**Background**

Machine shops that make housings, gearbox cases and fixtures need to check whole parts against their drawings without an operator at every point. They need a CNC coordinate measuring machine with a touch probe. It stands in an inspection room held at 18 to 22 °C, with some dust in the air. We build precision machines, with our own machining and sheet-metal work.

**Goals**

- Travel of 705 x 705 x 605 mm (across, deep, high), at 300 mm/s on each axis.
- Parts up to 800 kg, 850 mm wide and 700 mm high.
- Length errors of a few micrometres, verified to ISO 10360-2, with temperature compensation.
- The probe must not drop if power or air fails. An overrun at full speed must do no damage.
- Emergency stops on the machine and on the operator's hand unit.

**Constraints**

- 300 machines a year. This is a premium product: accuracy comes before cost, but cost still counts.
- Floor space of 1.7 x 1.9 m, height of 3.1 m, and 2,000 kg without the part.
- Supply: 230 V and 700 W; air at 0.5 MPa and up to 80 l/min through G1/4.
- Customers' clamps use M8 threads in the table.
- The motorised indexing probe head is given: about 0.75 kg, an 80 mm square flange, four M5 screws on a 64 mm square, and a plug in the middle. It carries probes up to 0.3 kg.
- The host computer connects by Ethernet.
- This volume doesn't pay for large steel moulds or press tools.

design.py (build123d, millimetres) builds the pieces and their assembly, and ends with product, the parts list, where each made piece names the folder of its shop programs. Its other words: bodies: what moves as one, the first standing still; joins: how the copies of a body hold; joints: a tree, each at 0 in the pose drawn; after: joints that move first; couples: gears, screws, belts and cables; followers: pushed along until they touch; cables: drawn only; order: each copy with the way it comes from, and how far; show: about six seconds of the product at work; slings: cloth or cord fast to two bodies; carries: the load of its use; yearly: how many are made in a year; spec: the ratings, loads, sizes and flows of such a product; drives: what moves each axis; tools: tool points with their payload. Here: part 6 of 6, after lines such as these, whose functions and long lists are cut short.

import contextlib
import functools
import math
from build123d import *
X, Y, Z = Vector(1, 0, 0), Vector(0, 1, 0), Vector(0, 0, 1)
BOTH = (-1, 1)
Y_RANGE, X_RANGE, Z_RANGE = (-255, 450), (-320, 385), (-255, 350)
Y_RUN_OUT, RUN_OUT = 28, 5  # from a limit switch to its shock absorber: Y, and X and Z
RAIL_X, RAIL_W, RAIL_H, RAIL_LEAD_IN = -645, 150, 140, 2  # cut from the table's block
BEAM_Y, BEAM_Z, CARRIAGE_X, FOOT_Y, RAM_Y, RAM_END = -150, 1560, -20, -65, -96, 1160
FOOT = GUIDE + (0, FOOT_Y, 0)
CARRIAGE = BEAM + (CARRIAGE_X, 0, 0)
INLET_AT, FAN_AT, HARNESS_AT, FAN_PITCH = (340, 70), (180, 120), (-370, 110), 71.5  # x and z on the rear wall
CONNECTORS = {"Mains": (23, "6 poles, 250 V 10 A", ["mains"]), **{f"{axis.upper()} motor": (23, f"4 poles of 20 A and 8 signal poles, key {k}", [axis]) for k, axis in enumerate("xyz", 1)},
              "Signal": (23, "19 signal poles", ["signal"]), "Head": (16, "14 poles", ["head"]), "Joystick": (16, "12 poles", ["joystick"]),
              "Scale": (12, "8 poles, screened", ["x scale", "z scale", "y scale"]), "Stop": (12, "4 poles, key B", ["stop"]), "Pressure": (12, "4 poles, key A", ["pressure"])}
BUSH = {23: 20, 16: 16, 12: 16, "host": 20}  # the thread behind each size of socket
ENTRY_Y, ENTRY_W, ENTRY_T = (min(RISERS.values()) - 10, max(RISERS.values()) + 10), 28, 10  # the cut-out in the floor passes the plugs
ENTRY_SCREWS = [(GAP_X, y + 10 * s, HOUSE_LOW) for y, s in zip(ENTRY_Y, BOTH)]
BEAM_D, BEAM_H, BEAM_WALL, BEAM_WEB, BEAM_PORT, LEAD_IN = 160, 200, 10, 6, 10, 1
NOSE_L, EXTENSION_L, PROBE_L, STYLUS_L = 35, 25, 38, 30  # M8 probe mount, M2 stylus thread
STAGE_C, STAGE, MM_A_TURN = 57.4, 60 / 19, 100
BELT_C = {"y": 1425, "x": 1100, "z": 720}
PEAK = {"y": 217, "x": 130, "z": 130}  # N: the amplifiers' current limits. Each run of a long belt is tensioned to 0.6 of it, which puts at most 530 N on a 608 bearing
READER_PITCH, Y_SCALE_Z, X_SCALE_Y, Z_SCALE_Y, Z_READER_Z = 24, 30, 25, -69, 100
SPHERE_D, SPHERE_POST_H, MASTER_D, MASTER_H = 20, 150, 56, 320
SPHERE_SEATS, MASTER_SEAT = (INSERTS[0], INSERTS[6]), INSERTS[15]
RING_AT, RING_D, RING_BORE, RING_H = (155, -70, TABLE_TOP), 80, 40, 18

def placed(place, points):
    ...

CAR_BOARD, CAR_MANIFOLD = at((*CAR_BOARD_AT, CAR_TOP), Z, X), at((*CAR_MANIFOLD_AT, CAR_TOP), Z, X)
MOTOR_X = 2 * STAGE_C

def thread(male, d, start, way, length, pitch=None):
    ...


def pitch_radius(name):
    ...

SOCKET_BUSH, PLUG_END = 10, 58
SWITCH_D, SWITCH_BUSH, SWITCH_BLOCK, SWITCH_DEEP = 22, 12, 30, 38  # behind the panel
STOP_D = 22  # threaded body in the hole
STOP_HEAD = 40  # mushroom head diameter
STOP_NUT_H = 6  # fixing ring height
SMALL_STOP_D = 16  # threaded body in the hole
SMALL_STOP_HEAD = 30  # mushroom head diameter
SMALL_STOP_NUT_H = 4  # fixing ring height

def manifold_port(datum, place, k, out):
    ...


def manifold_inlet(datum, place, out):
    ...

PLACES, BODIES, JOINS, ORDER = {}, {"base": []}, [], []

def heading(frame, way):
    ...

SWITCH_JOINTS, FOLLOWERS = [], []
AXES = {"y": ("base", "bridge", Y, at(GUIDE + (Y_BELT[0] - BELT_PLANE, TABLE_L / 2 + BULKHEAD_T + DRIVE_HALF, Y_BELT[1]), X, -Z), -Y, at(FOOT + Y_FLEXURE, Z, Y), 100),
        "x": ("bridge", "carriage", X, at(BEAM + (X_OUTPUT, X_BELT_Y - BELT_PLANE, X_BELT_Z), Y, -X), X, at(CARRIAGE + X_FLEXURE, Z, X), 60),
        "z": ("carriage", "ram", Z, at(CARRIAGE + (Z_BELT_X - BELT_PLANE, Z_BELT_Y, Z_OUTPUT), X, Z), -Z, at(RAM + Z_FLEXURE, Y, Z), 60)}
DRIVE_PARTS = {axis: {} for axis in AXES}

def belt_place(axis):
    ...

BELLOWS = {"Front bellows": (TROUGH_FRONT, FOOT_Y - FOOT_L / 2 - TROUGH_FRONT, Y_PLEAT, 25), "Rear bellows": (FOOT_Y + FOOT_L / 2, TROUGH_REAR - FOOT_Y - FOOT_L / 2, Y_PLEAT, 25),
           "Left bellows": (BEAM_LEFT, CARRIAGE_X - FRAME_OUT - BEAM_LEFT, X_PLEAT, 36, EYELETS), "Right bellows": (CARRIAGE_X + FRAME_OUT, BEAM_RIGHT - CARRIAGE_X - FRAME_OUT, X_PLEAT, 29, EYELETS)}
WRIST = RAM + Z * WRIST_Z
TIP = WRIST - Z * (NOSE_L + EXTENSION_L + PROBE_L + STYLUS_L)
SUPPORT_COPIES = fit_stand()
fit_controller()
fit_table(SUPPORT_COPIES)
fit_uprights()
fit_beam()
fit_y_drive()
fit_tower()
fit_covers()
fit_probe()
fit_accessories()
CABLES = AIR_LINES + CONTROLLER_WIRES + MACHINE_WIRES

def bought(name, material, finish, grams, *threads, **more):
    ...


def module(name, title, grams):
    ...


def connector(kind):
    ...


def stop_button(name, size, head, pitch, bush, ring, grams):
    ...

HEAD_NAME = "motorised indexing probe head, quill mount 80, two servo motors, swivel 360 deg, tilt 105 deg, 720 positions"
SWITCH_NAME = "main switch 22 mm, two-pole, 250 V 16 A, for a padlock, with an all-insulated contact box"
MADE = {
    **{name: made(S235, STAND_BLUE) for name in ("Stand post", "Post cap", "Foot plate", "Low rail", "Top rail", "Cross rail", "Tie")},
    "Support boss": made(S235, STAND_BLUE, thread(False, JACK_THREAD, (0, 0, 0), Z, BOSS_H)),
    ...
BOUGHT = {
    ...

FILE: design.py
    "Head controller": module("Head controller", "probe head controller 24 V", 400), "Contactor": module("Contactor", "DC contactor 24 V coil, 32 A, with a mirror contact", 300),
    "Relocation sensor": module("Relocation sensor", "shock and tilt recorder 24 V with its own cell, latching output", 120),
    "Fan": bought("fan 80 x 80 x 25, 24 V 2 W", "PBT", "black plastic", 80, *[thread(False, 4, (i * FAN_PITCH / 2, k * FAN_PITCH / 2, 0), Z, 25) for i in BOTH for k in BOTH]),
    "Mains inlet": bought("IEC C14 inlet with filter and 6.3 A fuse, 250 V, snap-in", "PA6", "black plastic", 25),
    "Earth lug": bought("crimp ring lug M4, 1.5 mm2, for the earth wire", "copper", "tin", 0.8), "Lock washer": bought("toothed lock washer M4, DIN 6798 A", "spring steel", "zinc steel", 0.2),
    **{name: entry for kind in CONNECTORS for name, entry in connector(kind).items()},
    "Host socket": bought("screened RJ45 panel socket, M20 bush, for the computer's Ethernet lead", "PA6", "black plastic", 15, thread(True, BUSH["host"], (0, 0, 0), -Z, SOCKET_BUSH, 1.5)),
    "Cord grip": bought("cord grip with kink sleeve, moulded on a 6 mm cable", "PVC", "black plastic", 2),
    "Cable grommet": bought("slit rubber grommet for a 25 hole", "rubber", "black rubber", 3),
    "Cable entry": bought("split cable entry frame with slit grommets and strain relief for 11 leads", "PA6", "black plastic", 75, *[thread(False, 4, p, -Z, ENTRY_T) for p in ENTRY_SCREWS]),
    "Main switch": bought(SWITCH_NAME, "PA6", "black plastic", 15, thread(True, SWITCH_D, (0, 0, 0), -Z, SWITCH_BUSH, 1.5)), "Main contacts": bought(SWITCH_NAME, "PA6", "grey plastic", 35),
    "Stop ring": bought("backing plate 60 for a 22 mm emergency stop button", "PVC", "yellow plastic", 2),
    **stop_button("Stop", STOP_D, STOP_HEAD, 1.5, 13, STOP_NUT_H, (14, 14, 4, 28)), **stop_button("Small stop", SMALL_STOP_D, SMALL_STOP_HEAD, 1, 9.5, SMALL_STOP_NUT_H, (5, 6, 1.5, 5)),
    "Joystick": bought("two-axis Hall joystick, 22 mm bush, 5 V", "PA6", "black plastic", 45, thread(True, 22, (0, 0, 0), -Z, 13, 1.5)),
    **{f"Panel nut M{size}": bought(f"panel nut M{size} x 1.5", "PA6", "black plastic", 2, thread(False, size, (0, 0, 0), Z, 4, 1.5)) for size in (16, 20, 22)},
    "Keypad": bought("membrane keypad, 15 keys, self-adhesive, with a 10-way tail", "PET", "#3a3f58 plastic", 15),
    "Head body": bought(HEAD_NAME, "aluminium", "black paint", 480), "Head swivel": bought(HEAD_NAME, "aluminium", "black paint", 170),
    "Head knuckle": bought(HEAD_NAME, "aluminium", "black paint", 80, thread(False, 8, (0, 0, -NOSE_L), Z, 7)),
    "Probe extension": bought("probe extension bar 13 x 25, M8", "stainless steel", "stainless steel", 20, thread(True, 8, (0, 0, 0), Z, 5), thread(False, 8, (0, 0, -EXTENSION_L), Z, 7)),
    "Touch probe": bought("touch-trigger probe 13 x 38, M8, for M2 styli, 0.08 N", "stainless steel", "stainless steel", 22, thread(True, 8, (0, 0, 0), Z, 5), thread(False, 2, (0, 0, -PROBE_L), Z, 7)),
    "Stylus": bought("stylus M2, ruby ball 4, 30 long", "tungsten carbide", "steel", 1.5, thread(True, 2, (0, 0, 0), Z, 3)),
    "Reference sphere": bought("ceramic reference sphere 20 on an M4 stem", "ceramic", "white ceramic", 22, thread(True, 4, (0, 0, 0), -Z, 6)),
    "Setting ring": bought("setting ring gauge 40", "steel", "blackened steel", 530, prop=True),
}


def drive_train(axis):
    """The hinges of one drive, and the belts that couple them to the slide."""
    link, _, along, drive, _, flexure, _ = AXES[axis]
    parts, up = DRIVE_PARTS[axis], heading(drive, Z)
    output, layshaft, rotor, idler = (f"{axis} {name}" for name in ("output", "layshaft", "rotor", "idler"))
    centres = placed(drive, [(0, 0, 0), (STAGE_C, 0, 0), (MOTOR_X, 0, 0)]) + placed(belt_place(axis), [(BELT_C[axis], 0, 0)])
    hinges = [{"name": body, "type": "hinge", "on": link, "moves": body, "at": list(centre), "axis": list(up)} for body, centre in zip((output, layshaft, rotor, idler), centres)]
    sense = round(up.cross(-heading(flexure, Z)).dot(along))
    return hinges, [{"follows": output, "drive": axis, "ratio": sense * 360 / MM_A_TURN, "between": [parts[output, "Drive pulley"], parts["jaw"]], "belt": parts["belt"]},
                    {"follows": layshaft, "drive": output, "between": [parts[layshaft, "Small pulley"], parts[output, "Large pulley"]], "belt": parts["belts"][0]},
                    {"follows": rotor, "drive": layshaft, "between": [parts[rotor, "Small pulley"], parts[layshaft, "Large pulley"]], "belt": parts["belts"][1]},
                    {"follows": idler, "drive": output, "between": [parts["idler"], parts[output, "Drive pulley"]], "belt": parts["belt"]}]


def thrust(watts):
    """Rated torque at 3000 rpm, through both stages at 90 %, on the drive pulley: N."""
    return int(watts / 314 * STAGE ** 2 * 0.9 / (pitch_radius("Drive pulley") / 1000))


def run_out(measuring, more):
    return [end + s * more for s, end in zip(BOTH, measuring)]


TRAINS = [drive_train(axis) for axis in AXES]
TO_MASTER = Vector(MASTER_SEAT) + Z * (MASTER_H + 20 + SPHERE_D / 2 + 2.1) - TIP
TO_RING = Vector(RING_AT) + Z * (RING_H / 2) - TIP
TO_SPHERE = Vector(SPHERE_SEATS[0]) + Z * (SPHERE_POST_H + 10) - TIP
PROBE_REACH = WRIST.Z - TIP.Z

product = {
    "name": "CNC coordinate measuring machine, moving bridge, 705 x 705 x 605",
    "yearly": 300,
    "pieces": {**{name: {"folder": name.lower().replace(" ", "_"), **entry} for name, entry in MADE.items()}, **BOUGHT},
    "bodies": BODIES,
    "joins": JOINS,
    # The slides float on air, without friction or play; the pads are drawn at their working film
    "joints": [{"name": "y", "type": "slide", "on": "base", "moves": "bridge", "at": list(FOOT + Z * (RAIL_H / 2)), "axis": list(Y), "range": run_out(Y_RANGE, Y_RUN_OUT)},
               {"name": "x", "type": "slide", "on": "bridge", "moves": "carriage", "at": list(CARRIAGE + (0, BEAM_D / 2, BEAM_H / 2)), "axis": list(X), "range": run_out(X_RANGE, RUN_OUT)},
               {"name": "z", "type": "slide", "on": "carriage", "moves": "ram", "at": list(CARRIAGE + (0, RAM_Y, Z_READER_Z)), "axis": list(Z), "range": run_out(Z_RANGE, RUN_OUT),
                "after": {"tilt": 90}},  # a stylus that points down meets the table in the last 62 mm, which the controller bars
               {"name": "swivel", "type": "hinge", "on": "ram", "moves": "swivel", "at": list(WRIST), "axis": list(Z), "range": [-180, 180]},
               {"name": "tilt", "type": "hinge", "on": "swivel", "moves": "knuckle", "at": list(WRIST), "axis": list(-X), "range": [0, 105]},
               *[hinge for hinges, _ in TRAINS for hinge in hinges], *SWITCH_JOINTS],
    "followers": FOLLOWERS,
    "couples": [couple for _, couples in TRAINS for couple in couples],
    "drives": [*[{"joint": axis, "by": DRIVE_PARTS[axis]["motor"], "rated": thrust(row[-1]), "peak": PEAK[axis], "speed": 300, "brake": axis == "z"} for axis, row in AXES.items()],
               {"joint": "swivel", "by": ["Head body-1", "Head swivel-1"], "rated": 0.45, "peak": 0.6, "speed": 25, "brake": True},
               {"joint": "tilt", "by": ["Head swivel-1", "Head knuckle-1"], "rated": 0.45, "peak": 0.6, "speed": 25, "brake": True}],
    "tools": [{"on": "Stylus-1", "at": list(TIP), "payload_kg": 0.3}],
    # The bellows fold between two links, and are never taut
    "slings": [[f"{name}-1", *AXES[axis][:2]] for name, axis in zip(BELLOWS, "yyxx")],
    "carries": [{"on": ["Granite table-1"], "newtons": 7850}],
    # Mains, 230 V, 3 A: fused inlet, out to the main switch on the Y housing and back in one cable, then both supplies; earth to its own stud.
    # Drive rail, 24 V, 25 A: power supply, two contactors (32 A) in series, three amplifiers and the chopper that takes the braking energy, in 2.5 mm2. All three axes at their limits draw 14 A.
    # Logic rail, 24 V, 4.2 A, of which 3 A are used: logic supply to both controllers, stop board and fan. 5 V: the motion controller for the read heads, a regulator on the joystick board for the sticks.
    # Y motor (5.2 A, limited to 6.3 A): amplifier 1. X and Z motors (3.1 A, limited to 3.8 A): amplifiers 2 and 3. Each has one 7 mm cable with 1.5 mm2 cores and its encoder's pairs.
    # Z brake (24 V, 0.3 A): through the safety relay and amplifier 3's brake output, which opens it only once the motor holds the ram; a pair in the Z motor's cable. Head motors and probe: head controller, 6 mm cable.
    # Read heads: a screened cable each, with pairs for A, B, the reference mark and 5 V, to the motion controller's counters. Each axis is homed on its scale's mark.
    # Limit switches and thermistors: the nearest junction board (base, column, carriage), then the 18-core trunk. Its 3 Ohm are 0.01 K on a thermistor.
    # Stop: both buttons and the pressure switch have a contact in each of the safety relay's two channels, joined on the stop board. The relay makes the amplifiers brake at their current limits, and drops both
    #   contactors and the brake 0.5 s later. It closes again only when the reset key on the joystick box is let go, and only if both contactors' mirror contacts are shut.
    # Joystick box: its board reads sticks and keys, and talks RS-485 in the screened 10-core cable, which also carries the two stop pairs and the reset pair. Relocation sensor: an input of the motion controller.
    # Computer: Ethernet, from the motion controller to the RJ45 socket on the rear wall; part programs come in and measured points go out there.
    # Air: 0.4 MPa, 60 l/min, by two manifolds to 28 pads and the counterbalance. No plug fits the socket of another kind of lead.
    "cables": CABLES,
    "order": ORDER,
    "show": [{"move": {"x": TO_MASTER.X, "y": TO_MASTER.Y, "z": TO_MASTER.Z + 50}, "seconds": 1.2},
             {"move": {"z": TO_MASTER.Z}, "seconds": 0.3},
             {"move": {"z": TO_MASTER.Z + 30}, "seconds": 0.2},
             {"move": {"x": TO_RING.X, "y": TO_RING.Y, "z": TO_RING.Z + 40}, "seconds": 1},
             {"move": {"z": TO_RING.Z}, "seconds": 0.4},
             {"move": {"x": TO_RING.X + RING_BORE / 2 - 2.1}, "seconds": 0.3},
             {"move": {"x": TO_RING.X, "y": TO_RING.Y + RING_BORE / 2 - 2.1}, "seconds": 0.3},
             {"move": {"y": TO_RING.Y, "z": TO_RING.Z + 60}, "seconds": 0.3},
             {"move": {"x": 340, "y": 100, "z": 300, "tilt": 90, "swivel": -90}, "seconds": 1.2},
             {"move": {"x": TO_SPHERE.X + PROBE_REACH + 50, "y": TO_SPHERE.Y, "z": TO_SPHERE.Z - PROBE_REACH}, "seconds": 1.5},
             {"move": {"x": TO_SPHERE.X + PROBE_REACH + SPHERE_D / 2 + 2.1}, "seconds": 0.5},
             {"move": {"x": 0, "y": 0, "z": 0, "tilt": 0, "swivel": 0}, "seconds": 0.8}],
    "spec": {"grams": 1675000, "size": [1470, 1650, 2730], "volts": 230, "watts": 700, "mates": [["Table insert-1", "M8"], ["Air unit-1", "G1/4"]],
             "loads": [{"in": "Balance cylinder-1", "bar": 4}],
             "flows": [{"of": "air", "bar": 4, "in": list(manifold_inlet(CARRIAGE, CAR_MANIFOLD, 0)[1]), "out": list(manifold_port(CARRIAGE, CAR_MANIFOLD, 0, 0)[0]), "bore": 2.5}]},
}
